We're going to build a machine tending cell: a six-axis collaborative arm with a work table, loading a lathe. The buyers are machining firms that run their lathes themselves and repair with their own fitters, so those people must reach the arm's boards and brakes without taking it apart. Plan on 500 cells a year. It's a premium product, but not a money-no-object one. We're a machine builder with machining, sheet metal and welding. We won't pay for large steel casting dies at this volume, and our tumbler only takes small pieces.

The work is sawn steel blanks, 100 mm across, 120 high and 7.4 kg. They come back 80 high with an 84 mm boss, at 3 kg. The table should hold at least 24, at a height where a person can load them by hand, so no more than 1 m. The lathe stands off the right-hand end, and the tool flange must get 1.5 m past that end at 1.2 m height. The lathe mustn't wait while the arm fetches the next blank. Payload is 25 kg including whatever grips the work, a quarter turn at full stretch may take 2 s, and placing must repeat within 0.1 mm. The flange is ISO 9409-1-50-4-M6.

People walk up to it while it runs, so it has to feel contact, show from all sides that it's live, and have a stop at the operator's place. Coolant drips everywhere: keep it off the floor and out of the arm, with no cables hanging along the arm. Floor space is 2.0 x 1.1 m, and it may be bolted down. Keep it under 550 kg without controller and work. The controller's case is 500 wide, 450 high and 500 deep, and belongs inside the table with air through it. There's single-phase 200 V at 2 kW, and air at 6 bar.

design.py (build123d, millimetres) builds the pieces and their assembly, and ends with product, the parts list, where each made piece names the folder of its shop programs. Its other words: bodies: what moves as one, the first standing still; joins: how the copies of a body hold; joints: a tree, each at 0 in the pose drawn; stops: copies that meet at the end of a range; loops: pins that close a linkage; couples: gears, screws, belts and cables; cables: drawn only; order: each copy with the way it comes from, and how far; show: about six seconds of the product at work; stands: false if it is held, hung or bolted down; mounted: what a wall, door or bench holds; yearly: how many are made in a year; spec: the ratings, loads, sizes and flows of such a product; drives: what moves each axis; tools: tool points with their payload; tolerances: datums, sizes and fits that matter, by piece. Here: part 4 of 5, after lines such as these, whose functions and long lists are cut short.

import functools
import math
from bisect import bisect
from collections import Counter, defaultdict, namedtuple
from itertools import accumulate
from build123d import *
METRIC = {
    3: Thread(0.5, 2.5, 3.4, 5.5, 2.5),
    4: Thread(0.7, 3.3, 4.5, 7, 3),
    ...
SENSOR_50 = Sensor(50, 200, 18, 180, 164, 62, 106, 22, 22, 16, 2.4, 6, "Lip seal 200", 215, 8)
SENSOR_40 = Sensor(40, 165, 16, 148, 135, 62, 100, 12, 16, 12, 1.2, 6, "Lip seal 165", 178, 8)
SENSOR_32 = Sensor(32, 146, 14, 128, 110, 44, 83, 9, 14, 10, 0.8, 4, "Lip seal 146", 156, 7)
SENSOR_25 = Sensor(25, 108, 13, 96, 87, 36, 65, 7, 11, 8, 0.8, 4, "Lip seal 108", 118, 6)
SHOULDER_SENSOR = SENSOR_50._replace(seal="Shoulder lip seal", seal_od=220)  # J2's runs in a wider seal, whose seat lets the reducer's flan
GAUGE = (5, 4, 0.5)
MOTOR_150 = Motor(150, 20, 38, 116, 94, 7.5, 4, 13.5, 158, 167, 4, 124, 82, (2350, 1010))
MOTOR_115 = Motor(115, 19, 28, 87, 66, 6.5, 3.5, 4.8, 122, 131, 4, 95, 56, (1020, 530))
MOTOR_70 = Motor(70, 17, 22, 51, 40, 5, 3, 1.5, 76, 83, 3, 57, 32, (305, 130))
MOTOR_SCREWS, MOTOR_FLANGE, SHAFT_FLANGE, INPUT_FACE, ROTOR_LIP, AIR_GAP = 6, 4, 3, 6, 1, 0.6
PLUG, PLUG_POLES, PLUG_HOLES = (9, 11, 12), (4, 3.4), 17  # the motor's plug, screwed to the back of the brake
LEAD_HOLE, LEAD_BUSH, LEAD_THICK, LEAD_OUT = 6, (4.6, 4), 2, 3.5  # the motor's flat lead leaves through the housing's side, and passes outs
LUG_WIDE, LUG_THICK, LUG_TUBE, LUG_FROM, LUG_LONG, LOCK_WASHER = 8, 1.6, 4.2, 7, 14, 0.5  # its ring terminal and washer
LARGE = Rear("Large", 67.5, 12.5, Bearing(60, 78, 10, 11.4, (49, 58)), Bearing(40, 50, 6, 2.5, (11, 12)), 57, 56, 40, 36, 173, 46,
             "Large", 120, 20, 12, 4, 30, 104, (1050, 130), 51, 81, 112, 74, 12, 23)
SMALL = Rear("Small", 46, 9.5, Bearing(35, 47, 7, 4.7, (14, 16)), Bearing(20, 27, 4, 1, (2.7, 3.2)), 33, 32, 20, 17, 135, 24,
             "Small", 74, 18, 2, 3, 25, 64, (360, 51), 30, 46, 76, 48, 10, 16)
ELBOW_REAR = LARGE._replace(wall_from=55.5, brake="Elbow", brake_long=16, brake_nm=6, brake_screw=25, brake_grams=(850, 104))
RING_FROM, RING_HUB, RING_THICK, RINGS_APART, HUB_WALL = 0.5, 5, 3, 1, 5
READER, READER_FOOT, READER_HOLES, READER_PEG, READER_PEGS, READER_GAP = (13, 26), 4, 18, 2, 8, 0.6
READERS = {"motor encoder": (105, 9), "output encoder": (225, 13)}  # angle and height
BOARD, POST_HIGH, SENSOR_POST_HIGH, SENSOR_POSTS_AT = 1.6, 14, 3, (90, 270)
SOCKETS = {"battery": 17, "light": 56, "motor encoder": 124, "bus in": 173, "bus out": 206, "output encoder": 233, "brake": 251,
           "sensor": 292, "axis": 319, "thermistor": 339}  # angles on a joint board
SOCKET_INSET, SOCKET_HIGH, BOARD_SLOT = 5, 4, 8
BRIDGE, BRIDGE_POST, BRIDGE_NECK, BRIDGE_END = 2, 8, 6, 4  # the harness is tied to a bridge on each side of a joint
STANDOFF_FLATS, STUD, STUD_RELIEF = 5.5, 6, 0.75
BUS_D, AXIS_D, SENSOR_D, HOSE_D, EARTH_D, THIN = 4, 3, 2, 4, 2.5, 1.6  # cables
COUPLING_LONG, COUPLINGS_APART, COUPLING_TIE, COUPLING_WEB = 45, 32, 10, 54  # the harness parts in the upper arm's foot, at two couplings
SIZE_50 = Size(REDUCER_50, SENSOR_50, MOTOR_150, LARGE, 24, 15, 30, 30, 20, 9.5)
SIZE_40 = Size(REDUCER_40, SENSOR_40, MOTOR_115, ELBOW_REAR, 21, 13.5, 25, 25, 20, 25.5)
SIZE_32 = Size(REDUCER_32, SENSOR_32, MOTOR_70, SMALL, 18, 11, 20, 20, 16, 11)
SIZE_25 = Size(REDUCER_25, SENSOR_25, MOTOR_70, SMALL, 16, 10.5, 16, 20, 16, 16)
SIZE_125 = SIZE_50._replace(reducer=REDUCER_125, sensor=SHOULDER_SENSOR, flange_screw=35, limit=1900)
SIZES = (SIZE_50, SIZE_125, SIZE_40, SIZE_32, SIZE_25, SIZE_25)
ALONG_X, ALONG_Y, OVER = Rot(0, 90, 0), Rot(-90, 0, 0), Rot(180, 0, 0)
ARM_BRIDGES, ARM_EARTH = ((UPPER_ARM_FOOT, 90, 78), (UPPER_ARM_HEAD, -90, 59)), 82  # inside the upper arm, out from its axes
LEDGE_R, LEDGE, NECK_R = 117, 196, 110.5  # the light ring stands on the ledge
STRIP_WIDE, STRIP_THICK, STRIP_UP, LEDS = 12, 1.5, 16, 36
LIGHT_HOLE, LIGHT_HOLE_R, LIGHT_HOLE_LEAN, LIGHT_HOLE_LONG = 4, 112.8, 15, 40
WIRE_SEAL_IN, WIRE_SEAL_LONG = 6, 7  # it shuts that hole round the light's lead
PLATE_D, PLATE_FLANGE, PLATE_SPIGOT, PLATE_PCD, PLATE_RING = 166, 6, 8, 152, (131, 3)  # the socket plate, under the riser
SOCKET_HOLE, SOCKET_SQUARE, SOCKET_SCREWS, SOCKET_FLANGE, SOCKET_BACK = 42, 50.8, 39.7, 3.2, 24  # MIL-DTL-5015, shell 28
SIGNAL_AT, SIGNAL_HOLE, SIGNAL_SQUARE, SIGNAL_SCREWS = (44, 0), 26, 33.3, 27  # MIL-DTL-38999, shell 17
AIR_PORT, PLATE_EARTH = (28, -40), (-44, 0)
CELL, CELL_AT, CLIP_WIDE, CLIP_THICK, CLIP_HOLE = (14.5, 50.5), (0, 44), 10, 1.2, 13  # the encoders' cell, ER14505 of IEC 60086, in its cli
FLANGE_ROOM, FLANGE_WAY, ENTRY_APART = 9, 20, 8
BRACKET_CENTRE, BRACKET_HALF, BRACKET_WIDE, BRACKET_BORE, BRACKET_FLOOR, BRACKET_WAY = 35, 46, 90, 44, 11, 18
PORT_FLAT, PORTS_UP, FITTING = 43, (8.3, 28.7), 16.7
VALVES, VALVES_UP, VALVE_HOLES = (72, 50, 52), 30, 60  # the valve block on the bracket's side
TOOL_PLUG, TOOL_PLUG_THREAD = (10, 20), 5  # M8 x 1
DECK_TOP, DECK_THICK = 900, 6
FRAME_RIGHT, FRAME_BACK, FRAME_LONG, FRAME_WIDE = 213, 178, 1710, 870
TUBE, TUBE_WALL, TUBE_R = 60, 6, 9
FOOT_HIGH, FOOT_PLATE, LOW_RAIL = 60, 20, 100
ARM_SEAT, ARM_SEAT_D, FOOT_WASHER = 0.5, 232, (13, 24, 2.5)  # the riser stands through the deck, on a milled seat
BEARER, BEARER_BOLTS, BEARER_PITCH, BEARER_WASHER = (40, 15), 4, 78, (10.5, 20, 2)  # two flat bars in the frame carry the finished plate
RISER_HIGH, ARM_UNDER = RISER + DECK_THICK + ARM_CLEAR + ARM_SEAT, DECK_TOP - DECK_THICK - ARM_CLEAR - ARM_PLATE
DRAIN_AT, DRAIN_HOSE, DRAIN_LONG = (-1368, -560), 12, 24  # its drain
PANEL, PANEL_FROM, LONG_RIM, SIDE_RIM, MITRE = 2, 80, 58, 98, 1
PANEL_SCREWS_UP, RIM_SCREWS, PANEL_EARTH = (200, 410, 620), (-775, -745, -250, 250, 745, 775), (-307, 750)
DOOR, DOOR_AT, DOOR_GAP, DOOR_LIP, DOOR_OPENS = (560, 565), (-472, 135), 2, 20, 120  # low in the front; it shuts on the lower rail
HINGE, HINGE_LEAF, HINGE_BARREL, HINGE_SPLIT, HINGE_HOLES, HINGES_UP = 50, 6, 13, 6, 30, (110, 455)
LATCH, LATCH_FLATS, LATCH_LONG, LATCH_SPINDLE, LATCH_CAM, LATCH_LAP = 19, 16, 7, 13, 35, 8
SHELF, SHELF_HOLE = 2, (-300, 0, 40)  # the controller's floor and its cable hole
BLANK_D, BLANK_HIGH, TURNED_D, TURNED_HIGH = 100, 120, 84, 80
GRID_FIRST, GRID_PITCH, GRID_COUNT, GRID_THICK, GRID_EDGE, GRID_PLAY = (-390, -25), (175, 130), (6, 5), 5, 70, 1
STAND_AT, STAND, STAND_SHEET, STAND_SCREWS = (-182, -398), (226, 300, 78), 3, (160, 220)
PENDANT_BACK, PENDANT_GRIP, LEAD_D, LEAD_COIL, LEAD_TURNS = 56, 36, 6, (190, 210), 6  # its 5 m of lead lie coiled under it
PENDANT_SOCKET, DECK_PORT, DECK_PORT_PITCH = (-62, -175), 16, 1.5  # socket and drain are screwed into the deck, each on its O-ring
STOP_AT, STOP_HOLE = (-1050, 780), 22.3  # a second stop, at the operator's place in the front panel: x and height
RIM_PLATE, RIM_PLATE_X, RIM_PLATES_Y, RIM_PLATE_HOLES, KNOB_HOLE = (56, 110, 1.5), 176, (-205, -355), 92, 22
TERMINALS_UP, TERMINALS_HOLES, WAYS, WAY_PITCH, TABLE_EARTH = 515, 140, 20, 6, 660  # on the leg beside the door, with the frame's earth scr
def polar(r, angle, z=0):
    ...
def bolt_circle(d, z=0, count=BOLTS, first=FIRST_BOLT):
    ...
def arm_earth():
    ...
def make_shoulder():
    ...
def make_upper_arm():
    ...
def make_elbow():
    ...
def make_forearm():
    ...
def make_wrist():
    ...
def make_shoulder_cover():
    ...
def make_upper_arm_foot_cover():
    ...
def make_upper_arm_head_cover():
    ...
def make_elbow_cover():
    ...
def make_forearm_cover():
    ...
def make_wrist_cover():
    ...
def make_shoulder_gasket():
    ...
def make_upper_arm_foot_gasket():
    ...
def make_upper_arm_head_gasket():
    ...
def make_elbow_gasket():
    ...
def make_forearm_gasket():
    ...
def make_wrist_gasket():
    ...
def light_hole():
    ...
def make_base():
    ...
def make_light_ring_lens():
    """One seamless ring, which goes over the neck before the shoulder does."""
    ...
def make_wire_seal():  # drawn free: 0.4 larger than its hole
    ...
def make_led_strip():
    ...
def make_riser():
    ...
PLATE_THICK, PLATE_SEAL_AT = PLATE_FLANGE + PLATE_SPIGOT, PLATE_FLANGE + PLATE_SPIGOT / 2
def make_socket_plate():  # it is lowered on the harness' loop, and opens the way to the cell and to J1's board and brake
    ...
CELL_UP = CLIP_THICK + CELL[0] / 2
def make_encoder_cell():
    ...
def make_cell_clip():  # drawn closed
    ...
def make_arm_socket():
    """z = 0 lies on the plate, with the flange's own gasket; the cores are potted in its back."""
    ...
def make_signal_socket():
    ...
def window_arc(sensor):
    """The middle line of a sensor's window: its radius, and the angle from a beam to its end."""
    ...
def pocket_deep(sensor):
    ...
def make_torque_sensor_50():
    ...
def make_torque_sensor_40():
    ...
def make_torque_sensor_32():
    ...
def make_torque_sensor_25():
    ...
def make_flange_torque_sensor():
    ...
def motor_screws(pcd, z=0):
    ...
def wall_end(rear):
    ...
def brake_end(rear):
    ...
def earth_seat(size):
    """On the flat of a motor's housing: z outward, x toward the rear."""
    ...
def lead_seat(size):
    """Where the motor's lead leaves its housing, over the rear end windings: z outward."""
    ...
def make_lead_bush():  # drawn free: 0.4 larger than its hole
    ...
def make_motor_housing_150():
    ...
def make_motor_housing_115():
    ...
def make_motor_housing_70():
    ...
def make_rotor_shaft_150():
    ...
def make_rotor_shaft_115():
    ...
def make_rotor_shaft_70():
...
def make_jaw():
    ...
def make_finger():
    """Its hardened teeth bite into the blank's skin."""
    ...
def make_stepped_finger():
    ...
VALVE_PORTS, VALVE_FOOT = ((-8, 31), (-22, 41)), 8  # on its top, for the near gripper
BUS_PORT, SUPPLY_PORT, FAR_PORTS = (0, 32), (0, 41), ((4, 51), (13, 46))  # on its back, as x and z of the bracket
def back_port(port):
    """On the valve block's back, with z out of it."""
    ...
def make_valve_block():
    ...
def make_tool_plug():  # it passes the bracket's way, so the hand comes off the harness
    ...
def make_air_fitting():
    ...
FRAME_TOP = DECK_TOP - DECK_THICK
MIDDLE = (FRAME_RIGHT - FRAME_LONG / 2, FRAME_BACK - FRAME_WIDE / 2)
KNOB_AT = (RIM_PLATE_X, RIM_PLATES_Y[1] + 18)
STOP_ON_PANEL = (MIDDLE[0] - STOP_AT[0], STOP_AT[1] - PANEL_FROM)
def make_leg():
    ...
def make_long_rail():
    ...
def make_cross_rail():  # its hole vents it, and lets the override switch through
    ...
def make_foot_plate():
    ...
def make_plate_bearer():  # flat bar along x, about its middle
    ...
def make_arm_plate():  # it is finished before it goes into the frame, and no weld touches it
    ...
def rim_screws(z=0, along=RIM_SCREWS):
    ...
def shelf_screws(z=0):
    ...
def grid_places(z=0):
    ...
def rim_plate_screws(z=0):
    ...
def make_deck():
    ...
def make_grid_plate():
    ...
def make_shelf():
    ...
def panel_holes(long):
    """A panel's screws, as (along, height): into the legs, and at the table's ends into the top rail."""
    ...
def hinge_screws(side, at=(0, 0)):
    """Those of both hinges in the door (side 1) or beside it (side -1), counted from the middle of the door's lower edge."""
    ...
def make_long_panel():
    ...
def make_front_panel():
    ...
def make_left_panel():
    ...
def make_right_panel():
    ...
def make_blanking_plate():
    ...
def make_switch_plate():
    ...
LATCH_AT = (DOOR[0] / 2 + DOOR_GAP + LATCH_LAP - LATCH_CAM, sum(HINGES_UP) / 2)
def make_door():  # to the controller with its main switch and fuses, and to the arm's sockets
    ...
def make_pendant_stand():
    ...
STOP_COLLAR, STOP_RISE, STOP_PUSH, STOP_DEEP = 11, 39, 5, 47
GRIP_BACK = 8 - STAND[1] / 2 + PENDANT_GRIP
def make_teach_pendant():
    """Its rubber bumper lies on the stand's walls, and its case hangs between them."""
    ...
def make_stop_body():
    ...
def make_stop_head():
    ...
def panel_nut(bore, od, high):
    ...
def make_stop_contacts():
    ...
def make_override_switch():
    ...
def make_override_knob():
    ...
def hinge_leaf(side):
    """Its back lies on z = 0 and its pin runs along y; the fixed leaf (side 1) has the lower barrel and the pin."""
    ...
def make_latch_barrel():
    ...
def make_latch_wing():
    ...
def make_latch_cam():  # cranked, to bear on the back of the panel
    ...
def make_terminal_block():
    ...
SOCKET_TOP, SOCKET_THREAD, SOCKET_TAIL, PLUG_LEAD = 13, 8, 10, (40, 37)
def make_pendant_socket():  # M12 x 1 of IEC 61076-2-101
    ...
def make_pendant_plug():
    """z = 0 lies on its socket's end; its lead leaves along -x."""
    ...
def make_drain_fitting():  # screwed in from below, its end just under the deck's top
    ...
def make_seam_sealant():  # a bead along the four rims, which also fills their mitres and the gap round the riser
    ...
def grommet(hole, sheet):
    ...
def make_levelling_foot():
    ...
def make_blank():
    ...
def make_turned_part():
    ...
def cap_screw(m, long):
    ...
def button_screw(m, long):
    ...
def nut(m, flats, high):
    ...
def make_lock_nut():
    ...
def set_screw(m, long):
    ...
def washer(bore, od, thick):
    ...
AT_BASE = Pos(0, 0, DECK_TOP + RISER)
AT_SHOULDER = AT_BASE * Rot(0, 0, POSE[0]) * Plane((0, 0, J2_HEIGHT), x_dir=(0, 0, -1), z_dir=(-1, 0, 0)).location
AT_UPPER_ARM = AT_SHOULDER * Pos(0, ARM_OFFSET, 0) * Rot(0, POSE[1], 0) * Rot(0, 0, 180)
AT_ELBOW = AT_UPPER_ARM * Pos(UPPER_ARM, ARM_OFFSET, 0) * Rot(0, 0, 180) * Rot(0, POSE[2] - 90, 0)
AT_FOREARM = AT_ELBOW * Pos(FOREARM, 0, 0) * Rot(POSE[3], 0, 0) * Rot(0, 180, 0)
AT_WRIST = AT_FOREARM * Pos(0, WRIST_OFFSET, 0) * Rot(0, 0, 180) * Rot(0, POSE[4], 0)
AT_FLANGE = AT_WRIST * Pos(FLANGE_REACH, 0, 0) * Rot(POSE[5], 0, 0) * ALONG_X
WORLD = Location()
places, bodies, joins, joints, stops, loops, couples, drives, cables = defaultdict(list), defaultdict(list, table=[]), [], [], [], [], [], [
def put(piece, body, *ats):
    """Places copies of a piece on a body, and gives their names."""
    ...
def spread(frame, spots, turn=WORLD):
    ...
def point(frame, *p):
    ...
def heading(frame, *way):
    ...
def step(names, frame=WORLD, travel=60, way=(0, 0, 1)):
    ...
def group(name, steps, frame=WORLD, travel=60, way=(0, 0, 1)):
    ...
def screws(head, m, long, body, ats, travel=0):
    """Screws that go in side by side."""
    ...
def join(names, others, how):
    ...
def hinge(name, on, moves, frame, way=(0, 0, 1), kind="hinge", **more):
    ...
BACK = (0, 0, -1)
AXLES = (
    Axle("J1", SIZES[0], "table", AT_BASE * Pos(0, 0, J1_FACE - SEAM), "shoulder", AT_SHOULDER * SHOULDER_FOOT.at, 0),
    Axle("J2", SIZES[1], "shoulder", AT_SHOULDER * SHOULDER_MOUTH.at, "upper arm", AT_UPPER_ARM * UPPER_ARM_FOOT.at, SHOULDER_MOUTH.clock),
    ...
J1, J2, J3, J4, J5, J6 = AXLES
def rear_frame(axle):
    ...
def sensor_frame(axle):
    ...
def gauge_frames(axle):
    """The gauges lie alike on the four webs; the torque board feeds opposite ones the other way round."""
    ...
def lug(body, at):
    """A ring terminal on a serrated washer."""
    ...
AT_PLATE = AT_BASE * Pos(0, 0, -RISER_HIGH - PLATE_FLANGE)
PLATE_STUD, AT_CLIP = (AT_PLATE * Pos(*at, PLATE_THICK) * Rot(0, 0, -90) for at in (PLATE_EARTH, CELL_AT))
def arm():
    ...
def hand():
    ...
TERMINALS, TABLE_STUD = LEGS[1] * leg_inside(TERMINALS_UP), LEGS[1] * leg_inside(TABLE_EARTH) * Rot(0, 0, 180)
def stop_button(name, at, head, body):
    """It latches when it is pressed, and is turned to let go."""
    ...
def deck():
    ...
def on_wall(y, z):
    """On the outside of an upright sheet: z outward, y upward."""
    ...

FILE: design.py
def door(front):
    """It hangs in the front panel on two friction hinges; a quarter turn of the wing frees it."""
    at = front * Pos(0, DOOR_AT[0], DOOR_AT[1] - PANEL_FROM)
    pins, latch = [at * on_wall(-(DOOR[0] + DOOR_GAP) / 2, up) for up in HINGES_UP], at * on_wall(*LATCH_AT) * Rot(0, 0, 180)
    sheet, fixed, moving = put("Door", "door", at), put("Hinge fixed leaf", "table", *pins), put("Hinge moving leaf", "door", *pins)
    barrel, wing = put("Latch barrel", "door", latch), put("Latch wing", "door latch", latch)
    hinge("door", "table", "door", pins[0] * Pos(0, 0, HINGE_BARREL / 2), (0, 1, 0), range=[0, DOOR_OPENS], after={"door latch": 90}, holds_by=[moving[0], fixed[0]])
    hinge("door latch", "door", "door latch", latch, range=[0, 90], holds_by=wing + barrel)
    stops.append({"joint": "door", "at": 0, "between": [*sheet, "Long rail-1"]})
    steps = [step(sheet, at, 30, (-1, 0, 0)), *(step([a, b], pin, 20) for a, b, pin in zip(fixed, moving, pins))]
    for side, body in ((-1, "table"), (1, "door")):
        holes = [at * on_wall(*p) for p in hinge_screws(side)]
        steps += [screws("Button", 5, 16, body, [hole * Pos(0, 0, HINGE_LEAF) for hole in holes]),
                  step(put("Nut M5", body, *(hole * Pos(0, 0, -PANEL) * OVER for hole in holes)), holes[0], 20, BACK)]
    return [*steps, step(barrel + wing, latch, 20), step(put("Latch nut", "door", latch * Pos(0, 0, -PANEL) * OVER), latch, 20, BACK),
            step(put("Latch cam", "door latch", latch), latch, 20, BACK)]


def panel_frame(turn, away):
    return Pos(*MIDDLE, PANEL_FROM) * Rot(0, 0, turn) * Pos(-away / 2 - PANEL, 0, 0)


PANEL_STUD = panel_frame(180, FRAME_LONG) * on_wall(PANEL_EARTH[0], PANEL_EARTH[1] - PANEL_FROM) * Pos(0, 0, -PANEL) * OVER * Rot(0, 0, 180)


FRONT_STOP = panel_frame(90, FRAME_WIDE) * on_wall(*STOP_ON_PANEL)


def front_stop():
    """Its head is sealed in the panel, and its contacts lie inside the cabinet."""
    at = FRONT_STOP
    return [step(stop_button("stop button", at, put("Stop button head", "stop button", at), put("Stop button body", "table", at)), at),
            step(put("Stop button nut", "table", at * Pos(0, 0, -PANEL)), at, 20, BACK), step(put("Stop button contacts", "table", at), at, 20, BACK)]


def panel_earth():
    """The panel that carries the override switch has an earth stud."""
    return [screws("Button", 4, 10, "table", [PANEL_STUD * Pos(0, 0, -PANEL) * OVER]), *lug("table", PANEL_STUD),
            step(put("Nut M4", "table", PANEL_STUD * Pos(0, 0, LOCK_WASHER + LUG_THICK)), PANEL_STUD, 10)]


def cabinet():
    shelf, rim_top = LOW_RAIL + TUBE, DECK_TOP + PANEL
    switch = Pos(*KNOB_AT, rim_top + RIM_PLATE[2])
    body, knob = put("Override switch", "table", switch), put("Override knob", "override knob", switch)
    hinge("override", "table", "override knob", switch, range=[-135, 135], holds_by=knob + body)
    steps = [step(put("Shelf", "table", Pos(0, 0, shelf)), travel=900, way=(0, -1, 0)),
             screws("Button", 6, 8, "table", spread(WORLD, shelf_screws(shelf + SHELF))),
             step(put("Shelf grommet", "table", Pos(*SHELF_HOLE[:2], shelf), Pos(*DRAIN_AT, shelf)))]
    for name, turn, long, away in (("Left panel", 0, FRAME_WIDE, FRAME_LONG), ("Right panel", 180, FRAME_WIDE, FRAME_LONG),
                                   ("Front panel", 90, FRAME_LONG, FRAME_WIDE), ("Long panel", 270, FRAME_LONG, FRAME_WIDE)):
        at = panel_frame(turn, away)
        sheet = step(put(name, "table", at), at, 120, (-1, 0, 0))
        fittings = door(at) + front_stop() if name == "Front panel" else panel_earth() if name == "Right panel" else []
        steps += [*(group(name.lower(), [sheet, *fittings], at, 120, (-1, 0, 0)) if fittings else [sheet]),
                  screws("Button", 6, 8, "table", [at * on_wall(*p) for p in panel_holes(long)])]
    return [
        *steps,
        screws("Button", 6, 16, "table", spread(WORLD, rim_screws(rim_top))),
        {"put": join(put("Seam sealant", "table", Pos(*MIDDLE, DECK_TOP)), ["Deck-1", "Riser-1"], "glue"), "in_place": "poured"},
        step(put("Blanking plate", "table", Pos(RIM_PLATE_X, RIM_PLATES_Y[0], rim_top))),
        *group("override", [step(put("Switch plate", "table", Pos(RIM_PLATE_X, RIM_PLATES_Y[1], rim_top))), step(body + knob),
                            step(put("Override nut", "table", switch * Pos(0, 0, -RIM_PLATE[2])), way=BACK)]),
        screws("Button", 4, 8, "table", spread(WORLD, rim_plate_screws(rim_top + RIM_PLATE[2])))]


def work():
    """Blanks in the grid; the row next to the operator is already machined."""
    spots, done = spread(WORLD, grid_places(DECK_TOP)), GRID_COUNT[0]
    return [step(join(put("Blank", "table", *spots[:-done]) + put("Turned part", "table", *spots[-done:]), ["Deck-1"], "rests"), travel=8)]


order = [*deck(), *arm(), *hand(), *cabinet(), *work()]


# ================================================================ the harness
BEND = 3.15  # radius of a cable's bends, in diameters
# The harness's middle line, link by link in each link's plane, from the mouth of one cable tube to that of the next.
J1_TIE, COUPLED_AT = 6.9, ARM_BRIDGES[0][2] + COUPLING_WEB + BRIDGE_NECK / 2 - COUPLING_TIE
ROUTES = (  # a third number marks where power and signals lie apart, at the couplings
    ("table", AT_BASE * Rot(0, 0, -90) * Rot(90, 0, 0), ((tie_at(LARGE), J1_TIE), (0, J1_TIE - 2), (0, 36))),
    ("shoulder", AT_SHOULDER, ((128, 0), (93, 0), (93, -57), (66, -85), (0, -85), (0, -59))),
    ("upper arm", AT_UPPER_ARM, ((0, 92), (0, 41.5), (76, 41.5), (COUPLED_AT - 9, 41.5, 1), (COUPLED_AT, 41.5, 1), (COUPLED_AT + 2 * COUPLING_LONG, 41.5, 1),
                                 (230, 41.5, 1), (320, 0), (820, -5), (880, 77.5), (950, 77.5), (950, 118))),
    ("elbow", AT_ELBOW, ((0, -56), (0, -82), (52, -82), (76.4, -56), (76.4, 0), (98, 0))),
    ("forearm", AT_FOREARM, ((496, 0), (130, 0), (62, -30), (42, -53.6), (0, -53.6), (0, -32))),
    ("wrist", AT_WRIST, ((0, 68), (0, 52), (-8.6, 36), (-8.6, 0), (13, 0))))
TURNS, PAST_TIE = (1, 7, 22, 25, 31, 36), 13  # which of its points lies behind each drive, and where a drive's cables leave the bundle
BEFORE_COUPLING = 5  # of the upper arm's points
# The loop between the socket plate and J1's tie, which lets the plate down by 165: its corners (x, y, z) and their radii.
SERVICE_LOOP, LOOP_RADII, POWER_PINS = ((0, 52, 0), (-48, 52, 0), (-48, -58, 5), (0, -58, J1_TIE + 0.5), (0, 0, J1_TIE)), (24, 30, 24, 24), (6, 7)
# Each cable's diameter and its place in the bundle: the motors' lie on one side, the signals on the other.
MOTOR_LANES = ((6, (-8.4, -8.4)), (6, (-7.5, 5)), (5, (-2.9, -8.5)), (4, (-5.8, 0)), (4, (-2.5, 2.5)), (4, (-2.5, -2.5)))
AXIS_LANES = ((3, 9.3), (8.6, 4), (5.2, 5.2), (0, 5.4), (0, -5.4), (5.4, 0))
BUS_LANE, AIR_LANE, EARTH_LANE, CELL_LANE = (2.5, -2.5), (2.5, 2.5), (8.4, 0), (7.6, 7.2)


def mitred(spots, beside):
    """A flat line's points, moved to its left."""
    ways = [(Vector(b[:2]) - Vector(a[:2])).normalized() for a, b in zip(spots, spots[1:])]
    shifts = [(u + v) * (beside / (1 + u.dot(v))) for u, v in zip([ways[0], *ways], [*ways, ways[-1]])]
    return [(spot[0] - shift.Y, spot[1] + shift.X) for spot, shift in zip(spots, shifts)]


def lane(beside, above, apart=0):
    """The points of one cable of the bundle."""
    points = []
    for body, frame, route in ROUTES:
        side = -1 if body in ("forearm", "wrist") else 1  # past J4 the links' planes lie the other way up
        points += [(body, point(frame, *moved, side * above + apart * len(spot[2:]))) for spot, moved in zip(route, mitred(route, side * beside))]
    return points


def service_loop(beside, above):
    """One cable's corners in the riser, each with its radius."""
    return [("table", point(AT_BASE, *moved, spot[2] - beside), r - above) for spot, moved, r in zip(SERVICE_LOOP, mitred(SERVICE_LOOP, above), LOOP_RADII)]


def cable(d, finish, points):
    """A cable through straight runs and round bends; a point may name a wider radius."""
    spots = [p[1] for p in points]
    ways = [(b - a).normalized() for a, b in zip(spots, spots[1:])]
    through = [[points[0][0], spots[0], ways[0]]]
    for (body, spot, *wider), u, v in zip(points[1:-1], ways, ways[1:]):
        half, r = math.radians(u.get_angle(v)) / 2, max([BEND * d, *wider])
        leg, middle = r * math.tan(half), (u + v).normalized()
        if leg < 2:
            through.append([body, spot, middle])
        else:
            if (through[-1][1] - (spot - u * leg)).length > 0.5:
                through.append([body, spot - u * leg, u])
            through += [[body, spot + (v - u).normalized() * r * (1 / math.cos(half) - 1), middle], [body, spot + v * leg, v]]
    cables.append({"d": d, "finish": finish, "through": [*through, [points[-1][0], spots[-1], ways[-1]]]})


def coupled(d, finish, points):
    """A cable that passes the upper arm, in its two lengths."""
    k = [p[0] for p in points].index("upper arm") + BEFORE_COUPLING
    cable(d, finish, points[:k])
    cable(d, finish, points[k:])


def on(body, frame, *spots):
    return [(body, point(frame, *p)) for p in spots]


def socket_top(rear, name):
    return polar(rear.board / 2 - SOCKET_INSET, SOCKETS[name], brake_end(rear) + POST_HIGH + BOARD + SOCKET_HIGH)


def from_behind(axle, spot):
    """The last two points of a cable that comes to a drive's rear from where the bundle turns."""
    frame = rear_frame(axle)
    turn = (lane(0, 0)[TURNS[AXLES.index(axle)]][1] - frame.position).dot(heading(frame, 0, 0, 1))
    return on(axle.housed, frame, (*spot[:2], turn), spot)


def to_drive(axle, points, spot):
    """A lane that ends behind a drive, led on to one of its plugs; J3's come along the axis, the others over the bridge."""
    *run, (body, turn) = points
    back, middle = (run[-1][1] - turn).normalized(), lane(0, 0)[TURNS[AXLES.index(axle)]][1]
    short = 0 if axle is J3 else tie_at(axle.size.rear) - PAST_TIE - (turn - middle).dot(back)
    return [*run, (body, turn + back * short), *from_behind(axle, spot)]


def to_lug(body, at, straight=12):
    """The last two points of a wire that ends in a ring terminal."""
    return on(body, at, *((LUG_LONG + x, 0, LOCK_WASHER + LUG_TUBE / 2) for x in (straight, 0)))


def from_plate(d, start, place, apart=0):
    """A lane that rises from the socket plate and runs round the loop."""
    (x, y, z), ((_, _, r), *loop) = start, service_loop(*place)
    lead_in = on("table", AT_BASE, start, (x, y, max(-place[0], z + BEND * d)))
    return [*lead_in, ("table", point(AT_BASE, x, SERVICE_LOOP[0][1] - place[1], -place[0]), r), *loop, *lane(*place, apart)[1:]]


def from_socket(d, at, place, apart=0):
    return from_plate(d, (at[0] - place[1], at[1] + place[0], SOCKET_BACK - RISER_HIGH - PLATE_FLANGE), place, apart)


def as_far_as(turn, points):
    """A lane from the socket plate, up to one of the harness' points."""
    return points[:len(LOOP_RADII) + 2 + turn]


def joint_leads(axle):
    """From the motor's plug to its windings and its earth screw; from thermistor, brake, both readers and the torque board to the joint's board; from each gauge to the torque board."""
    rear, motor, frame, front = axle.size.rear, axle.size.motor, rear_frame(axle), sensor_frame(axle)
    low, level, over = brake_end(rear) + LEAD_THICK, brake_end(rear) + 6, socket_top(rear, "brake")[2] + 7
    way, side, beside = lead_seat(axle.size).position.Z, rear.plug + PLUG[0] / 2, motor.case / 2 + LEAD_OUT
    cable(LEAD_THICK, "orange rubber", on(axle.housed, frame, (motor.od / 2 - motor.rim, 0, way), (beside, 0, way), (beside, 0, low), (side, 0, low)))
    cable(2, "green plastic", on(axle.housed, frame, (side, PLUG_POLES[1], low), polar(beside, 12, low))
          + to_lug(axle.housed, frame * earth_seat(axle.size), low - wall_end(rear) + rear.wall / 2 - LUG_LONG))
    out, reader = rear.brake_d / 2 + 6.5, rear.ring / 2 + READER_GAP + READER[0]
    starts = {"thermistor": [(side, -PLUG_POLES[1], level), polar(out, -8, level), polar(out, SOCKETS["thermistor"], over)],
              "brake": [polar(r, SOCKETS["brake"], z) for r, z in ((rear.brake_d / 2, brake_end(rear) - 4), (out, brake_end(rear) - 4), (out, over))],
              **{name: [polar(reader, angle, level), polar(out, angle, level), polar(out, SOCKETS[name], over)] for name, (angle, _) in READERS.items()}}
    for name, start in starts.items():
        x, y, _ = end = socket_top(rear, name)
        cable(THIN, "black rubber", on(axle.housed, frame, *start, (x, y, over), end))
    x, y, _ = end = socket_top(rear, "sensor")
    board = axle.size.sensor.thick + SENSOR_POST_HIGH + BOARD
    cable(SENSOR_D, "grey rubber", on(axle.driven, front, (rear.tube / 2 + 2, 0, board + 2), (0, 0, board + 2), (0, 0, 0)) + on(axle.housed, frame, (0, 0, over), (x, y, over), end))
    for gauge in gauge_frames(axle):
        pad = rear.sensor_board / 2 - 1.5 - window_arc(axle.size.sensor)[0]
        high = pocket_deep(axle.size.sensor) + SENSOR_POST_HIGH + BOARD + 0.5
        cable(0.8, "red plastic", on(axle.driven, gauge, (0, 0, GAUGE[2]), (0, 0, high), (pad, 0, high)))


def harness():
    power, signals = -COUPLINGS_APART / 2, COUPLINGS_APART / 2
    for axle, turn, (d, place), pairs in zip(AXLES, TURNS, MOTOR_LANES, AXIS_LANES):
        rear, lay = axle.size.rear, cable if axle in (J1, J2) else coupled
        lay(d, "orange rubber", to_drive(axle, as_far_as(turn, from_socket(d, POWER_PINS, place, power)), (rear.plug, 0, brake_end(rear) + PLUG[2])))
        lay(AXIS_D, "grey rubber", to_drive(axle, as_far_as(turn, from_socket(AXIS_D, SIGNAL_AT, pairs, signals)), socket_top(rear, "axis")))
        joint_leads(axle)
    entry = lambda side, port, short=0: on("flange", AT_FLANGE, *((0, side * ENTRY_APART / 2, z) for z in (-FLANGE_THICK, port[1])), (port[0], BRACKET_WIDE / 2 - short, port[1]))
    cable(BUS_D, "violet rubber", to_drive(J1, as_far_as(TURNS[0], from_socket(BUS_D, SIGNAL_AT, BUS_LANE)), socket_top(LARGE, "bus in")))
    bus = lane(*BUS_LANE, signals)
    for axle, start, onward, end in zip(AXLES, TURNS, (*AXLES[1:], None), (*TURNS[1:], len(bus))):
        run, lay = from_behind(axle, socket_top(axle.size.rear, "bus out"))[::-1] + bus[start:end + 1], coupled if axle is J2 else cable
        lay(BUS_D, "violet rubber", to_drive(onward, run, socket_top(onward.size.rear, "bus in")) if onward else run + entry(1, BUS_PORT, TOOL_PLUG[1]))
    floor = PLATE_THICK - RISER_HIGH - PLATE_FLANGE
    cable(HOSE_D, "blue plastic", from_plate(HOSE_D, (*AIR_PORT, floor + FITTING), AIR_LANE, -AIR_LANE[1]) + entry(-1, SUPPLY_PORT))
    cable(EARTH_D, "green plastic", as_far_as(TURNS[1] + 2, from_socket(EARTH_D, POWER_PINS, EARTH_LANE))
          + to_lug("upper arm", AT_UPPER_ARM * arm_earth(), ARM_EARTH - EARTH_LANE[0] - LUG_LONG))
    cable(EARTH_D, "green plastic", on("table", AT_PLATE, *((-10, -8, SOCKET_BACK + up) for up in (0, 13)), (-26, -46, SOCKET_BACK + 6)) + to_lug("table", PLATE_STUD, 26))
    cell = on("table", AT_CLIP, (0, CELL[1] / 2, CELL_UP), *((0, CELL[1] / 2 + 8, z) for z in (CELL_UP, -floor - CELL_LANE[0])))
    cable(THIN, "red plastic", to_drive(J1, [*cell, *service_loop(*CELL_LANE)[1:], lane(*CELL_LANE)[TURNS[0]]], socket_top(LARGE, "battery")))
    cable(THIN, "black rubber", on("table", AT_BASE, (NECK_R + 1.2, 0, LEDGE + STRIP_UP), (NECK_R + 1.4, 0, LEDGE + 2))
          + on("table", AT_BASE * light_hole(), (0, 0, -3), (0, 0, -WIRE_SEAL_IN), (0, 0, -LIGHT_HOLE_LONG - 14)) + on("table", AT_BASE, (86, -14, 58), (62, -34, 34))
          + from_behind(J1, socket_top(LARGE, "light")))
    near, far = ([point(seat * port, 0, 0, FITTING) for port in port_seats()] for seat in gripper_seats())
    for (x, out), a, b, (u, v) in zip(VALVE_PORTS, near, far, FAR_PORTS):
        y, top = BRACKET_WIDE / 2 + out, VALVES_UP + VALVES[2] / 2 + 3
        cable(HOSE_D, "black plastic", on("flange", AT_FLANGE, (x, y, top), (x, y, a.Z), (a.X, y, a.Z), a))
        cable(HOSE_D, "black plastic", on("flange", AT_FLANGE, (u, BRACKET_WIDE / 2, v), (u, -y, v), (b.X, -y, b.Z), b))


def to_terminal(way, out, high):
    """The last points of a cable that comes down to the terminal block from a height."""
    up = (way - (WAYS + 1) / 2) * WAY_PITCH
    return on("table", TERMINALS, (high - TERMINALS_UP, 5, out), (up, 5, out), (up, 5, 20))

def table_cables():
    under, stand = FRAME_TOP - TUBE - 24, Pos(*STAND_AT, DECK_TOP)
    (x, y), top, fall = (size / 2 for size in LEAD_COIL), PENDANT_BACK - 10, (LEAD_D + 0.2) / 4
    corners = [(a * x, GRIP_BACK + 10 + y + b * y) for a, b in ((-1, 1), (1, 1), (1, -1), (-1, -1))]
    coil = [(*corners[k % 4], top - k * fall) for k in range(4 * LEAD_TURNS + 1)]
    plug = [(at, PENDANT_SOCKET[1], DECK_TOP + PLUG_LEAD[1]) for at in (STAND_AT[0] - x, PENDANT_SOCKET[0] - PLUG_LEAD[0])]
    cable(LEAD_D, "black rubber", on("table", stand, (-x, GRIP_BACK, top), *coil) + on("table", WORLD, *plug))
    cable(LEAD_D, "black rubber", on("table", WORLD, (*PENDANT_SOCKET, DECK_TOP - SOCKET_TAIL), (*PENDANT_SOCKET, under)) + to_terminal(10, 64, under))
    cable(5, "yellow rubber", on("table", FRONT_STOP, (0, 0, -STOP_DEEP), (0, 0, -STOP_DEEP - 24)) + to_terminal(3, 74, STOP_AT[1]))
    cable(4, "grey rubber", on("table", WORLD, (*KNOB_AT, DECK_TOP + PANEL + RIM_PLATE[2] - 36), (*KNOB_AT, under)) + to_terminal(17, 54, under))
    cable(EARTH_D, "green plastic", to_terminal(WAYS, 34, TABLE_EARTH - LUG_LONG - 24)[::-1] + to_lug("table", TABLE_STUD, 24))
    cable(EARTH_D, "green plastic", to_terminal(WAYS - 1, 44, PANEL_EARTH[1])[::-1] + to_lug("table", PANEL_STUD, 60))
    cable(DRAIN_HOSE, "blue plastic", on("table", WORLD, (*DRAIN_AT, FRAME_TOP - 4), (*DRAIN_AT, LOW_RAIL)))  # it ends under the shelf, over the lathe's return


harness()
table_cables()
# The air's ways through metal: through the socket plate, and from each port of a gripper into the room on its side of the piston.
flows = [{"of": "air", "bar": 6, "bore": 2, "in": a, "out": b} for a, b in [
    [point(AT_PLATE, *AIR_PORT, z) for z in (-FITTING / 2, PLATE_THICK + FITTING / 2)],
    *([point(AT_FLANGE * seat * port, 0, 0, z) for z in (FITTING / 2, 20 - PORT_FLAT)] for seat in gripper_seats() for port in port_seats())]]


# ================================================================ the pieces' list
def made(name, material, finish, **more):
    return {name: {"folder": name.lower().replace(" ", "_"), "material": material, "finish": finish, **more}}


def bought(name, sold_as, material, finish, grams, threads=(), **more):
    return {name: {"bought": sold_as, "material": material, "finish": finish, "grams": grams, **({"threads": list(threads)} if threads else {}), **more}}


def thread(m, at, deep, male=False, pitch=0):
    return {"male": male, "d": m, "pitch": pitch or METRIC[m].pitch, "from": at.position, "to": point(at, 0, 0, -deep)}


def drive_pieces(size):
    gear, motor, rear, sensor, big = size.reducer, size.motor, size.rear, size.sensor, size.rear.name
    reducer = f"{gear.kind} reducer, hollow unit {gear.size}, {gear.ratio} to 1, {gear.torques[0]} N m, with {gear.bearing} and motor flange"
    servo = f"frameless AC servo motor {motor.od} x {motor.stack}, bore {motor.bore}, {motor.torque} N m, 200 V, potted, with thermistor"
    brake = f"hollow spring-applied brake {rear.brake_nm} N m, 24 V, {rear.brake_d} x {rear.brake_long}, bore {rear.bearing.bore}"
    motor_encoder = "absolute inductive motor encoder, 20 bit, multi-turn on a battery, RS-485, 5 V"
    output_encoder = "absolute inductive encoder, 20 bit, SSI, 5 V"
    large = rear != SMALL
    return [
        bought(f"Reducer {gear.size} housing", reducer, "alloy steel", "grey steel", gear.grams[0],
               [thread(motor.m, Pos(p) * OVER, 8) for p in motor_screws(motor.pcd, -gear.depth)]),
        bought(f"Reducer {gear.size} output", reducer, "bearing steel", "bright steel", gear.grams[1],
               [thread(gear.out_m, Pos(p), size.tap) for p in bolt_circle(gear.out_pcd, gear.face)]),
        bought(f"Reducer {gear.size} {gear.input}", reducer, "alloy steel", "bright steel", gear.grams[2],
               [thread(motor.m, Pos(p) * OVER, INPUT_FACE - 0.4) for p in motor_screws(motor.shaft_pcd, -gear.depth - INPUT_FACE)]),
        bought(f"Motor {motor.od} stator", servo, "electrical steel", "copper", motor.grams[0]),
        bought(f"Motor {motor.od} rotor", servo, "steel", "nickel", motor.grams[1]),
        *(bought(f"{big} {name} {ring} ring", f"thin section bearing {b.bore} x {b.od} x {b.wide}, radial, {b.kn} kN, clearance {play}", "bearing steel", "ground steel", grams)
          for name, b, play in (("bearing", rear.bearing, "C3"), ("tube bearing", rear.tube_bearing, "CN")) for ring, grams in zip(("inner", "outer"), b.grams)),
        bought(f"{rear.brake} brake", brake, "steel", "blackened steel", rear.brake_grams[0], [thread(3, Pos(x, y, rear.brake_long), 11) for x, y, _ in brake_threads(rear)]),
        bought(f"{rear.brake} brake hub", brake, "steel", "bright steel", rear.brake_grams[1]),
        bought(f"{big} motor encoder ring", motor_encoder, "stainless steel", "dark grey steel", 100 if large else 42,
               [thread(3, set_screw_at(rear.end, MOTOR_RING_SCREW), HUB_WALL)]),
        bought(f"{big} output encoder ring", output_encoder, "stainless steel", "dark grey steel", 120 if large else 47,
               [thread(3, set_screw_at(rear.tube, OUTPUT_RING_SCREW), HUB_WALL)]),
        bought("Encoder reader", motor_encoder, "aluminium", "#30589a anodised aluminium", 6),
        bought("Output encoder reader", output_encoder, "aluminium", "#30589a anodised aluminium", 7),
        bought(sensor.seal, f"rotary shaft seal {sensor.od} x {sensor.seal_od} x {sensor.seal_wide}, type A, nbr", "rubber", "black rubber", round(sensor.od / 5)),
        made(f"Torque sensor {sensor.size}", "alloy steel 42CrMo4", "nickel"),
        made(f"Motor housing {motor.od}", "aluminium 6061-T6", "aluminium"),
        made(f"Rotor shaft {motor.od}", "steel C45", "bright steel"),
        made(f"{big} cable tube", "aluminium 6061-T6", "#6b6b66 anodised aluminium"),
        made(f"{big} harness bridge", "steel DC01", "zinc steel"),
        bought(f"{big} cable tie", "cable tie 3.6 x 140, nylon, 180 N", "pa66", "natural white nylon", 0.7, flexible=True),
        made(f"{big} joint board", "FR4", "green"),
        made(f"{big} torque board", "FR4", "green")]


def standard_pieces():
    """Screws, nuts, washers, dowels and O-rings, by the names under which they were placed."""
    kinds = {"Cap screw": "ISO4762", "Button screw": "ISO7380", "Set screw": "ISO4026", "Nut": "ISO4032", "Washer": "ISO7089", "Dowel": "ISO2338", "O-ring": "ORING"}
    return [{name: {"bought": name.replace(kind, standard), **({"finish": "blackened steel"} if "screw" in kind else {})}}
            for name in places for kind, standard in kinds.items() if name.startswith(kind)]


WHITE, BLACK, ANODISED = "#f1f1ee paint", "#1b1b1d paint", "#222226 anodised aluminium"
CORNERS = ("Shoulder", "Upper arm foot", "Upper arm head", "Elbow", "Forearm", "Wrist")
STOP_BUTTON, OVERRIDE = "emergency stop, red mushroom button for a 22 mm hole, IP66, two NC contacts 24 V 3 A", "rotary speed override switch, 24 V, 12 detents, with knob"
PENDANT = "tablet teach pendant 24 V, IP65, with enabling switch, red mushroom emergency stop with two NC contacts, and 5 m lead"
DOOR_LATCH = f"quarter-turn latch {LATCH} x {LATCH_FLATS} with wing knob and detent, offset cam {LATCH_CAM}"
PIECES = [
    made("Base", "aluminium A356", BLACK),
    *(made(name, "aluminium A356", WHITE) for name in ("Shoulder", "Upper arm", "Elbow", "Forearm", "Wrist")),
    *(made(name + " cover", "ABS", "#f1f1ee plastic") for name in CORNERS),
    *(made(name + " gasket", "foam", "light grey rubber") for name in CORNERS),
    made("Light ring lens", "PC", "#4fc43a plastic"),
    made("Riser", "aluminium 6061-T6", ANODISED),
    made("Socket plate", "aluminium 6061-T6", "aluminium"),
    made("Flange housing", "aluminium 6061-T6", ANODISED),
    made("Tool flange", "aluminium 7075-T6", ANODISED),
    made("Flange torque sensor", "alloy steel 42CrMo4", "nickel"),
    *(piece for size in SIZES for piece in drive_pieces(size)),
    made("Gripper bracket", "aluminium 6061-T6", ANODISED),
    *(made(name, "aluminium 6061-T6", "#b89550 anodised aluminium") for name in ("Gripper cylinder", "Lever support")),
    made("Gripper head", "aluminium 7075-T6", ANODISED),
    made("Gripper piston", "aluminium 7075-T6", "#6b6b66 anodised aluminium"),
    *(made(name, "alloy steel 42CrMo4", "bright steel") for name in ("Rod cap", "Elbow lever", "Jaw", "Finger", "Stepped finger")),
    *(made(name, "mild steel S235", WHITE) for name in ("Leg", "Long rail", "Cross rail", "Plate bearer")),
    made("Arm plate", "mild steel S235", "zinc steel"),
    made("Foot plate", "mild steel S235", WHITE, threads=[thread(16, OVER, FOOT_PLATE)]),
    *(made(name, "steel DC01", WHITE) for name in ("Long panel", "Front panel", "Left panel", "Right panel", "Door", "Shelf")),
    *(made(name, "mild steel S235", "#4b4d52 paint") for name in ("Deck", "Grid plate")),
    *(made(name, "steel DC01", "#3c3e42 paint") for name in ("Blanking plate", "Switch plate")),
    made("Pendant stand", "steel DC01", "#b4b4b0 paint"),
    made("Coupling bridge", "steel DC01", "zinc steel"),
    bought("LED strip", "flexible LED strip 24 V 4 W, adhesive back, with plug", "polyimide", "white plastic", 12),
    bought("Lead bush", f"cable bush for a {LEAD_HOLE} mm hole, silicone", "silicone", "grey rubber", 0.1),
    bought("Wire seal", f"single wire seal for a {LIGHT_HOLE} mm hole, silicone", "silicone", "grey rubber", 0.1),
    bought("Motor plug", "keyed motor plug with screw foot, 6 poles, 600 V, 13 A", "pa6", "white plastic", 2),
    *(bought(f"{kind} coupling {half}", f"keyed push-pull cable coupling, screened, {LARGE.bundle} across, {rating}", "brass", "chrome", 70)
      for kind, rating in (("Power", "16 poles, 500 V, 8 A"), ("Signal", "37 poles, 50 V, 2 A")) for half in ("socket", "plug")),
    bought("Encoder cell", "lithium thionyl chloride primary cell ER14505, 3.6 V, 2.6 Ah, with lead and keyed 2-way Pico-Clasp plug", "stainless steel", "violet plastic", 19),
    bought("Cell clip", f"nylon P-clip 14, {CLIP_WIDE} wide, for M4", "pa66", "natural white nylon", 1, flexible=True),
    bought("Strain gauge", "foil strain gauge, double shear pattern, 1 kohm", "polyimide", "orange plastic", 0.05),
    bought("Spacer 3", f"aluminium round spacer M3 x {SENSOR_POST_HIGH}, plain, outside 6", "aluminium", "aluminium", 0.17),
    *(bought(f"Standoff {high}", f"male-female hexagon standoff M3 x {high} + {STUD}, 5.5 across flats, brass", "brass", "brass", round(0.22 * high, 1),
             [thread(3, Pos(0, 0, -STUD_RELIEF), STUD - STUD_RELIEF, True), thread(3, Pos(0, 0, high), STUD)]) for high in (POST_HIGH, BRIDGE_POST)),
    bought("Ring terminal", "bare ring terminal 2.5 mm2, M4", "copper, tinned", "tin", 1.2),
    bought("Lock washer", "serrated lock washer M4, DIN 6798 A", "spring steel", "zinc steel", 0.15),
    bought("Entry seal", f"split sealing insert for a {FLANGE_WAY} mm hole, two cables, nbr", "rubber", "black rubber", 3),
    bought("Arm socket", "circular power connector MIL-DTL-5015, shell 28, panel inlet, 26 pins, 500 V, 13 A, with gasket, potted", "aluminium", "nickel", 160),
    bought("Signal socket", "circular signal connector MIL-DTL-38999, shell 17, panel inlet, 55 pins, 5 A, with gasket, potted", "aluminium", "nickel", 45),
    bought("Tool plug", "keyed M8 cable plug, 8 pins, 30 V, 1.5 A", "brass", "nickel", 7, [thread(8, WORLD, TOOL_PLUG_THREAD, True, 1)]),
    bought("Air fitting", "push-in pneumatic fitting M5, 4 mm tube, straight, 10 bar", "brass", "brass", 7.7, [thread(5, WORLD, 4, True)]),
    bought("Valve block", "valve block, two bistable 5/2 solenoid valves 24 V 1 W with hand overrides, a pilot check valve and a pressure switch on each port, "
           "silencers, RS-485 node, 4 mm push-in ports", "aluminium", "black plastic", 280, [thread(8, back_port(BUS_PORT), TOOL_PLUG_THREAD + 2, pitch=1)]),
    *(bought(f"Hinge {leaf} leaf", f"torque hinge {HINGE} x {HINGE}, right, 1.5 N m, for M5", "zinc die-cast", "black paint", grams) for leaf, grams in (("fixed", 71), ("moving", 49))),
    bought("Latch barrel", DOOR_LATCH, "zinc die-cast", "chrome", 10, [thread(LATCH, WORLD, LATCH_LONG, True, 1)]),
    bought("Latch nut", DOOR_LATCH, "steel", "zinc steel", 3.2, [thread(LATCH, OVER, 3, pitch=1)]),
    bought("Latch wing", DOOR_LATCH, "zinc die-cast", "black paint", 40),
    bought("Latch cam", DOOR_LATCH, "steel", "zinc steel", 11),
    bought("Teach pendant", PENDANT, "ABS", "#2b2e35 plastic", 1900),
    bought("Pendant stop head", PENDANT, "pa6", "red plastic", 14),
    bought("Pendant plug", "keyed M12 cable plug, angled, 17 pins, 30 V, 1.5 A, IP67", "zinc die-cast", "nickel", 45, [thread(12, WORLD, SOCKET_THREAD - 1, True, 1)]),
    bought("Pendant socket", "M12 panel socket, 17 pins, 30 V, 1.5 A, IP67, M16 x 1.5 with O-ring", "brass", "nickel", 22,
           [thread(DECK_PORT, WORLD, SOCKET_TAIL, True, DECK_PORT_PITCH), thread(12, Pos(0, 0, SOCKET_TOP), SOCKET_THREAD, pitch=1)]),
    bought("Drain fitting", f"push-in fitting M16 x 1.5 with O-ring, {DRAIN_HOSE} mm tube, straight", "brass", "nickel", 42,
           [thread(DECK_PORT, WORLD, DECK_THICK - 0.5, True, DECK_PORT_PITCH)]),
    bought("Seam sealant", "polyurethane seam sealant, oil resistant", "rubber", "#4b4d52 rubber", 60),
    bought("Stop button body", STOP_BUTTON, "pa6", "black plastic", 14, [thread(22, Pos(0, 0, -0.5), 12.5, True, 1.5)]),
    bought("Stop button head", STOP_BUTTON, "pa6", "red plastic", 14),
    bought("Stop button nut", STOP_BUTTON, "pa6", "grey plastic", 4, [thread(22, WORLD, 6, pitch=1.5)]),
    bought("Stop button contacts", STOP_BUTTON, "pa6", "grey plastic", 28),
    bought("Override switch", OVERRIDE, "brass", "nickel", 45, [thread(20, WORLD, 10, True, 1)]),
    bought("Override knob", OVERRIDE, "ABS", "black plastic", 40),
    bought("Override nut", OVERRIDE, "brass", "nickel", 8, [thread(20, WORLD, 4, pitch=1)]),
    bought("Terminal block", f"terminal block, {WAYS} ways, 24 V, 10 A", "pa6", "grey plastic", 100),
    bought("Rail grommet", f"rubber grommet for a {KNOB_HOLE} mm hole, {TUBE_WALL} mm panel", "rubber", "black rubber", 3),
    bought("Shelf grommet", f"rubber grommet for a {SHELF_HOLE[2]} mm hole, {SHELF} mm panel", "rubber", "black rubber", 4),
    bought("Levelling foot", "levelling foot M16 x 80, base 120 with anchor hole, 1500 kg", "steel", "zinc steel", 950, [thread(16, Pos(0, 0, 30) * OVER, 80, True)]),
    bought("Blank", f"sawn steel blank {BLANK_D} x {BLANK_HIGH}", "steel", "#9a8b8b steel", 7390, prop=True),
    bought("Turned part", "machined steel workpiece", "steel", "#b5a8a8 steel", 3020, prop=True),
    {"Lock nut": {"bought": "ISO4035 M16"}},
    *standard_pieces()]


def copies(name, shape):
    return [at * shape for at in places[name]]


if __name__ == "__main__":
    assembly = Compound(children=[
        *copies("Base", make_base()),  # Base
        *copies("Shoulder", make_shoulder()),  # Shoulder
        *copies("Upper arm", make_upper_arm()),  # Upper arm
        *copies("Elbow", make_elbow()),  # Elbow
        *copies("Forearm", make_forearm()),  # Forearm
        *copies("Wrist", make_wrist()),  # Wrist
        *copies("Shoulder cover", make_shoulder_cover()),  # Shoulder cover
        *copies("Upper arm foot cover", make_upper_arm_foot_cover()),  # Upper arm foot cover
        *copies("Upper arm head cover", make_upper_arm_head_cover()),  # Upper arm head cover
        *copies("Elbow cover", make_elbow_cover()),  # Elbow cover
        *copies("Forearm cover", make_forearm_cover()),  # Forearm cover
        *copies("Wrist cover", make_wrist_cover()),  # Wrist cover
        *copies("Shoulder gasket", make_shoulder_gasket()),  # Shoulder gasket
        *copies("Upper arm foot gasket", make_upper_arm_foot_gasket()),  # Upper arm foot gasket
        *copies("Upper arm head gasket", make_upper_arm_head_gasket()),  # Upper arm head gasket
        *copies("Elbow gasket", make_elbow_gasket()),  # Elbow gasket
        *copies("Forearm gasket", make_forearm_gasket()),  # Forearm gasket
        *copies("Wrist gasket", make_wrist_gasket()),  # Wrist gasket
        *copies("Light ring lens", make_light_ring_lens()),  # Light ring lens
        *copies("Riser", make_riser()),  # Riser
        *copies("Socket plate", make_socket_plate()),  # Socket plate
        *copies("Flange housing", make_flange_housing()),  # Flange housing
        *copies("Tool flange", make_tool_flange()),  # Tool flange
        *copies("Flange torque sensor", make_flange_torque_sensor()),  # Flange torque sensor
        *copies("Reducer 50 housing", reducer_housing(SIZE_50)),  # Reducer 50 housing
        *copies("Reducer 50 output", reducer_output(SIZE_50)),  # Reducer 50 output
        *copies("Reducer 50 wave generator", reducer_input(SIZE_50)),  # Reducer 50 wave generator
        *copies("Motor 150 stator", stator(SIZE_50)),  # Motor 150 stator
        *copies("Motor 150 rotor", rotor(MOTOR_150)),  # Motor 150 rotor
        *copies("Large bearing inner ring", bearing_ring(LARGE.bearing, outer=False)),  # Large bearing inner ring
        *copies("Large bearing outer ring", bearing_ring(LARGE.bearing, outer=True)),  # Large bearing outer ring
        *copies("Large tube bearing inner ring", bearing_ring(LARGE.tube_bearing, outer=False)),  # Large tube bearing inner ring
        *copies("Large tube bearing outer ring", bearing_ring(LARGE.tube_bearing, outer=True)),  # Large tube bearing outer ring
        *copies("Large brake", brake_body(LARGE)),  # Large brake
        *copies("Large brake hub", brake_hub(LARGE)),  # Large brake hub
        *copies("Large motor encoder ring", motor_ring(LARGE)),  # Large motor encoder ring
        *copies("Large output encoder ring", output_ring(LARGE)),  # Large output encoder ring
        *copies("Encoder reader", encoder_reader("motor encoder")),  # Encoder reader
        *copies("Output encoder reader", encoder_reader("output encoder")),  # Output encoder reader
        *copies("Lip seal 200", lip_seal(SENSOR_50)),  # Lip seal 200
        *copies("Torque sensor 50", make_torque_sensor_50()),  # Torque sensor 50
        *copies("Motor housing 150", make_motor_housing_150()),  # Motor housing 150
        *copies("Rotor shaft 150", make_rotor_shaft_150()),  # Rotor shaft 150
        *copies("Large cable tube", make_large_cable_tube()),  # Large cable tube
        *copies("Large harness bridge", make_large_harness_bridge()),  # Large harness bridge
        *copies("Large cable tie", cable_tie(LARGE)),  # Large cable tie
        *copies("Large joint board", make_large_joint_board()),  # Large joint board
        *copies("Large torque board", make_large_torque_board()),  # Large torque board
        *copies("Reducer 125 housing", reducer_housing(SIZE_125)),  # Reducer 125 housing
        *copies("Reducer 125 output", reducer_output(SIZE_125)),  # Reducer 125 output
        *copies("Reducer 125 eccentric shaft", reducer_input(SIZE_125)),  # Reducer 125 eccentric shaft
        *copies("Shoulder lip seal", lip_seal(SHOULDER_SENSOR)),  # Shoulder lip seal
        *copies("Reducer 40 housing", reducer_housing(SIZE_40)),  # Reducer 40 housing
        *copies("Reducer 40 output", reducer_output(SIZE_40)),  # Reducer 40 output
        *copies("Reducer 40 wave generator", reducer_input(SIZE_40)),  # Reducer 40 wave generator
        *copies("Motor 115 stator", stator(SIZE_40)),  # Motor 115 stator
        *copies("Motor 115 rotor", rotor(MOTOR_115)),  # Motor 115 rotor
        *copies("Elbow brake", brake_body(ELBOW_REAR)),  # Elbow brake
        *copies("Elbow brake hub", brake_hub(ELBOW_REAR)),  # Elbow brake hub
        *copies("Lip seal 165", lip_seal(SENSOR_40)),  # Lip seal 165
        *copies("Torque sensor 40", make_torque_sensor_40()),  # Torque sensor 40
        *copies("Motor housing 115", make_motor_housing_115()),  # Motor housing 115
        *copies("Rotor shaft 115", make_rotor_shaft_115()),  # Rotor shaft 115
        *copies("Reducer 32 housing", reducer_housing(SIZE_32)),  # Reducer 32 housing
        *copies("Reducer 32 output", reducer_output(SIZE_32)),  # Reducer 32 output
        *copies("Reducer 32 wave generator", reducer_input(SIZE_32)),  # Reducer 32 wave generator
        *copies("Motor 70 stator", stator(SIZE_25)),  # Motor 70 stator
        *copies("Motor 70 rotor", rotor(MOTOR_70)),  # Motor 70 rotor
        *copies("Small bearing inner ring", bearing_ring(SMALL.bearing, outer=False)),  # Small bearing inner ring
        *copies("Small bearing outer ring", bearing_ring(SMALL.bearing, outer=True)),  # Small bearing outer ring
        *copies("Small tube bearing inner ring", bearing_ring(SMALL.tube_bearing, outer=False)),  # Small tube bearing inner ring
        *copies("Small tube bearing outer ring", bearing_ring(SMALL.tube_bearing, outer=True)),  # Small tube bearing outer ring
        *copies("Small brake", brake_body(SMALL)),  # Small brake
        *copies("Small brake hub", brake_hub(SMALL)),  # Small brake hub
        *copies("Small motor encoder ring", motor_ring(SMALL)),  # Small motor encoder ring
        *copies("Small output encoder ring", output_ring(SMALL)),  # Small output encoder ring
        *copies("Lip seal 146", lip_seal(SENSOR_32)),  # Lip seal 146
        *copies("Torque sensor 32", make_torque_sensor_32()),  # Torque sensor 32
        *copies("Motor housing 70", make_motor_housing_70()),  # Motor housing 70
        *copies("Rotor shaft 70", make_rotor_shaft_70()),  # Rotor shaft 70
        *copies("Small cable tube", make_small_cable_tube()),  # Small cable tube
        *copies("Small harness bridge", make_small_harness_bridge()),  # Small harness bridge
        *copies("Small cable tie", cable_tie(SMALL)),  # Small cable tie
        *copies("Small joint board", make_small_joint_board()),  # Small joint board
        *copies("Small torque board", make_small_torque_board()),  # Small torque board
        *copies("Reducer 25 housing", reducer_housing(SIZE_25)),  # Reducer 25 housing
        *copies("Reducer 25 output", reducer_output(SIZE_25)),  # Reducer 25 output
        *copies("Reducer 25 wave generator", reducer_input(SIZE_25)),  # Reducer 25 wave generator
        *copies("Lip seal 108", lip_seal(SENSOR_25)),  # Lip seal 108
        *copies("Torque sensor 25", make_torque_sensor_25()),  # Torque sensor 25
        *copies("Gripper bracket", make_gripper_bracket()),  # Gripper bracket
        *copies("Gripper cylinder", make_gripper_cylinder()),  # Gripper cylinder
        *copies("Lever support", make_lever_support()),  # Lever support
        *copies("Gripper head", make_gripper_head()),  # Gripper head
        *copies("Gripper piston", make_gripper_piston()),  # Gripper piston
        *copies("Rod cap", make_rod_cap()),  # Rod cap
        *copies("Elbow lever", make_elbow_lever()),  # Elbow lever
        *copies("Jaw", make_jaw()),  # Jaw
        *copies("Finger", make_finger()),  # Finger
        *copies("Stepped finger", make_stepped_finger()),  # Stepped finger
        *copies("Leg", make_leg()),  # Leg
        *copies("Long rail", make_long_rail()),  # Long rail
        *copies("Cross rail", make_cross_rail()),  # Cross rail
        *copies("Plate bearer", make_plate_bearer()),  # Plate bearer
        *copies("Arm plate", make_arm_plate()),  # Arm plate
        *copies("Foot plate", make_foot_plate()),  # Foot plate
        *copies("Long panel", make_long_panel()),  # Long panel
        *copies("Front panel", make_front_panel()),  # Front panel
        *copies("Door", make_door()),  # Door
        *copies("Left panel", make_left_panel()),  # Left panel
        *copies("Right panel", make_right_panel()),  # Right panel
        *copies("Shelf", make_shelf()),  # Shelf
        *copies("Deck", make_deck()),  # Deck
        *copies("Grid plate", make_grid_plate()),  # Grid plate
        *copies("Blanking plate", make_blanking_plate()),  # Blanking plate
        *copies("Switch plate", make_switch_plate()),  # Switch plate
        *copies("Pendant stand", make_pendant_stand()),  # Pendant stand
        *copies("Coupling bridge", make_coupling_bridge()),  # Coupling bridge
        *copies("LED strip", make_led_strip()),  # LED strip
        *copies("Lead bush", make_lead_bush()),  # Lead bush
        *copies("Wire seal", make_wire_seal()),  # Wire seal
        *copies("Motor plug", make_motor_plug()),  # Motor plug
        *copies("Power coupling socket", make_coupling_socket()),  # Power coupling socket
        *copies("Power coupling plug", make_coupling_plug()),  # Power coupling plug
        *copies("Signal coupling socket", make_coupling_socket()),  # Signal coupling socket
        *copies("Signal coupling plug", make_coupling_plug()),  # Signal coupling plug
        *copies("Encoder cell", make_encoder_cell()),  # Encoder cell
        *copies("Cell clip", make_cell_clip()),  # Cell clip
        *copies("Strain gauge", make_strain_gauge()),  # Strain gauge
        *copies("Spacer 3", make_spacer()),  # Spacer 3
        *copies("Standoff 8", standoff(BRIDGE_POST)),  # Standoff 8
        *copies("Standoff 14", standoff(POST_HIGH)),  # Standoff 14
        *copies("Ring terminal", make_ring_terminal()),  # Ring terminal
        *copies("Lock washer", make_lock_washer()),  # Lock washer
        *copies("Entry seal", make_entry_seal()),  # Entry seal
        *copies("Arm socket", make_arm_socket()),  # Arm socket
        *copies("Signal socket", make_signal_socket()),  # Signal socket
        *copies("Tool plug", make_tool_plug()),  # Tool plug
        *copies("Air fitting", make_air_fitting()),  # Air fitting
        *copies("Valve block", make_valve_block()),  # Valve block
        *copies("Teach pendant", make_teach_pendant()),  # Teach pendant
        *copies("Pendant stop head", make_stop_head()),  # Pendant stop head
        *copies("Pendant plug", make_pendant_plug()),  # Pendant plug
        *copies("Pendant socket", make_pendant_socket()),  # Pendant socket
        *copies("Drain fitting", make_drain_fitting()),  # Drain fitting
        *copies("Seam sealant", make_seam_sealant()),  # Seam sealant
        *copies("Stop button body", make_stop_body()),  # Stop button body
        *copies("Stop button head", make_stop_head()),  # Stop button head
        *copies("Stop button nut", panel_nut(22, 29, 6)),  # Stop button nut
        *copies("Stop button contacts", make_stop_contacts()),  # Stop button contacts
        *copies("Override switch", make_override_switch()),  # Override switch
        *copies("Override knob", make_override_knob()),  # Override knob
        *copies("Override nut", panel_nut(20, 27, 4)),  # Override nut
        *copies("Terminal block", make_terminal_block()),  # Terminal block
        *copies("Hinge fixed leaf", hinge_leaf(1)),  # Hinge fixed leaf
        *copies("Hinge moving leaf", hinge_leaf(-1)),  # Hinge moving leaf
        *copies("Latch barrel", make_latch_barrel()),  # Latch barrel
        *copies("Latch nut", nut(LATCH, 22, 3)),  # Latch nut
        *copies("Latch wing", make_latch_wing()),  # Latch wing
        *copies("Latch cam", make_latch_cam()),  # Latch cam
        *copies("Rail grommet", grommet(KNOB_HOLE, TUBE_WALL)),  # Rail grommet
        *copies("Shelf grommet", grommet(SHELF_HOLE[2], SHELF)),  # Shelf grommet
        *copies("Levelling foot", make_levelling_foot()),  # Levelling foot
        *copies("Blank", make_blank()),  # Blank
        *copies("Turned part", make_turned_part()),  # Turned part
        *copies("Lock nut", make_lock_nut()),  # Lock nut
        *copies("Nut M4", nut(4, 7, 3.2)),  # Nut M4
        *copies("Nut M5", nut(5, 8, 4.7)),  # Nut M5
        *copies("Washer M10", washer(*BEARER_WASHER)),  # Washer M10
        *copies("Washer M12", washer(*FOOT_WASHER)),  # Washer M12
        *copies("Set screw M3x5", set_screw(3, 5)),  # Set screw M3x5
        *copies("Button screw M3x8", button_screw(3, 8)),  # Button screw M3x8
        *copies("Button screw M4x8", button_screw(4, 8)),  # Button screw M4x8
        *copies("Button screw M4x10", button_screw(4, 10)),  # Button screw M4x10
        *copies("Button screw M5x8", button_screw(5, 8)),  # Button screw M5x8
        *copies("Button screw M5x10", button_screw(5, 10)),  # Button screw M5x10
        *copies("Button screw M5x16", button_screw(5, 16)),  # Button screw M5x16
        *copies("Button screw M6x8", button_screw(6, 8)),  # Button screw M6x8
        *copies("Button screw M6x16", button_screw(6, 16)),  # Button screw M6x16
        *copies("Cap screw M3x6", cap_screw(3, 6)),  # Cap screw M3x6
        *copies("Cap screw M3x8", cap_screw(3, 8)),  # Cap screw M3x8
        *copies("Cap screw M3x10", cap_screw(3, 10)),  # Cap screw M3x10
        *copies("Cap screw M3x25", cap_screw(3, 25)),  # Cap screw M3x25
        *copies("Cap screw M4x10", cap_screw(4, 10)),  # Cap screw M4x10
        *copies("Cap screw M4x12", cap_screw(4, 12)),  # Cap screw M4x12
        *copies("Cap screw M4x16", cap_screw(4, 16)),  # Cap screw M4x16
        *copies("Cap screw M4x20", cap_screw(4, 20)),  # Cap screw M4x20
        *copies("Cap screw M4x25", cap_screw(4, 25)),  # Cap screw M4x25
        *copies("Cap screw M4x30", cap_screw(4, 30)),  # Cap screw M4x30
        *copies("Cap screw M4x60", cap_screw(4, 60)),  # Cap screw M4x60
        *copies("Cap screw M5x12", cap_screw(5, 12)),  # Cap screw M5x12
        *copies("Cap screw M5x16", cap_screw(5, 16)),  # Cap screw M5x16
        *copies("Cap screw M5x20", cap_screw(5, 20)),  # Cap screw M5x20
        *copies("Cap screw M6x20", cap_screw(6, 20)),  # Cap screw M6x20
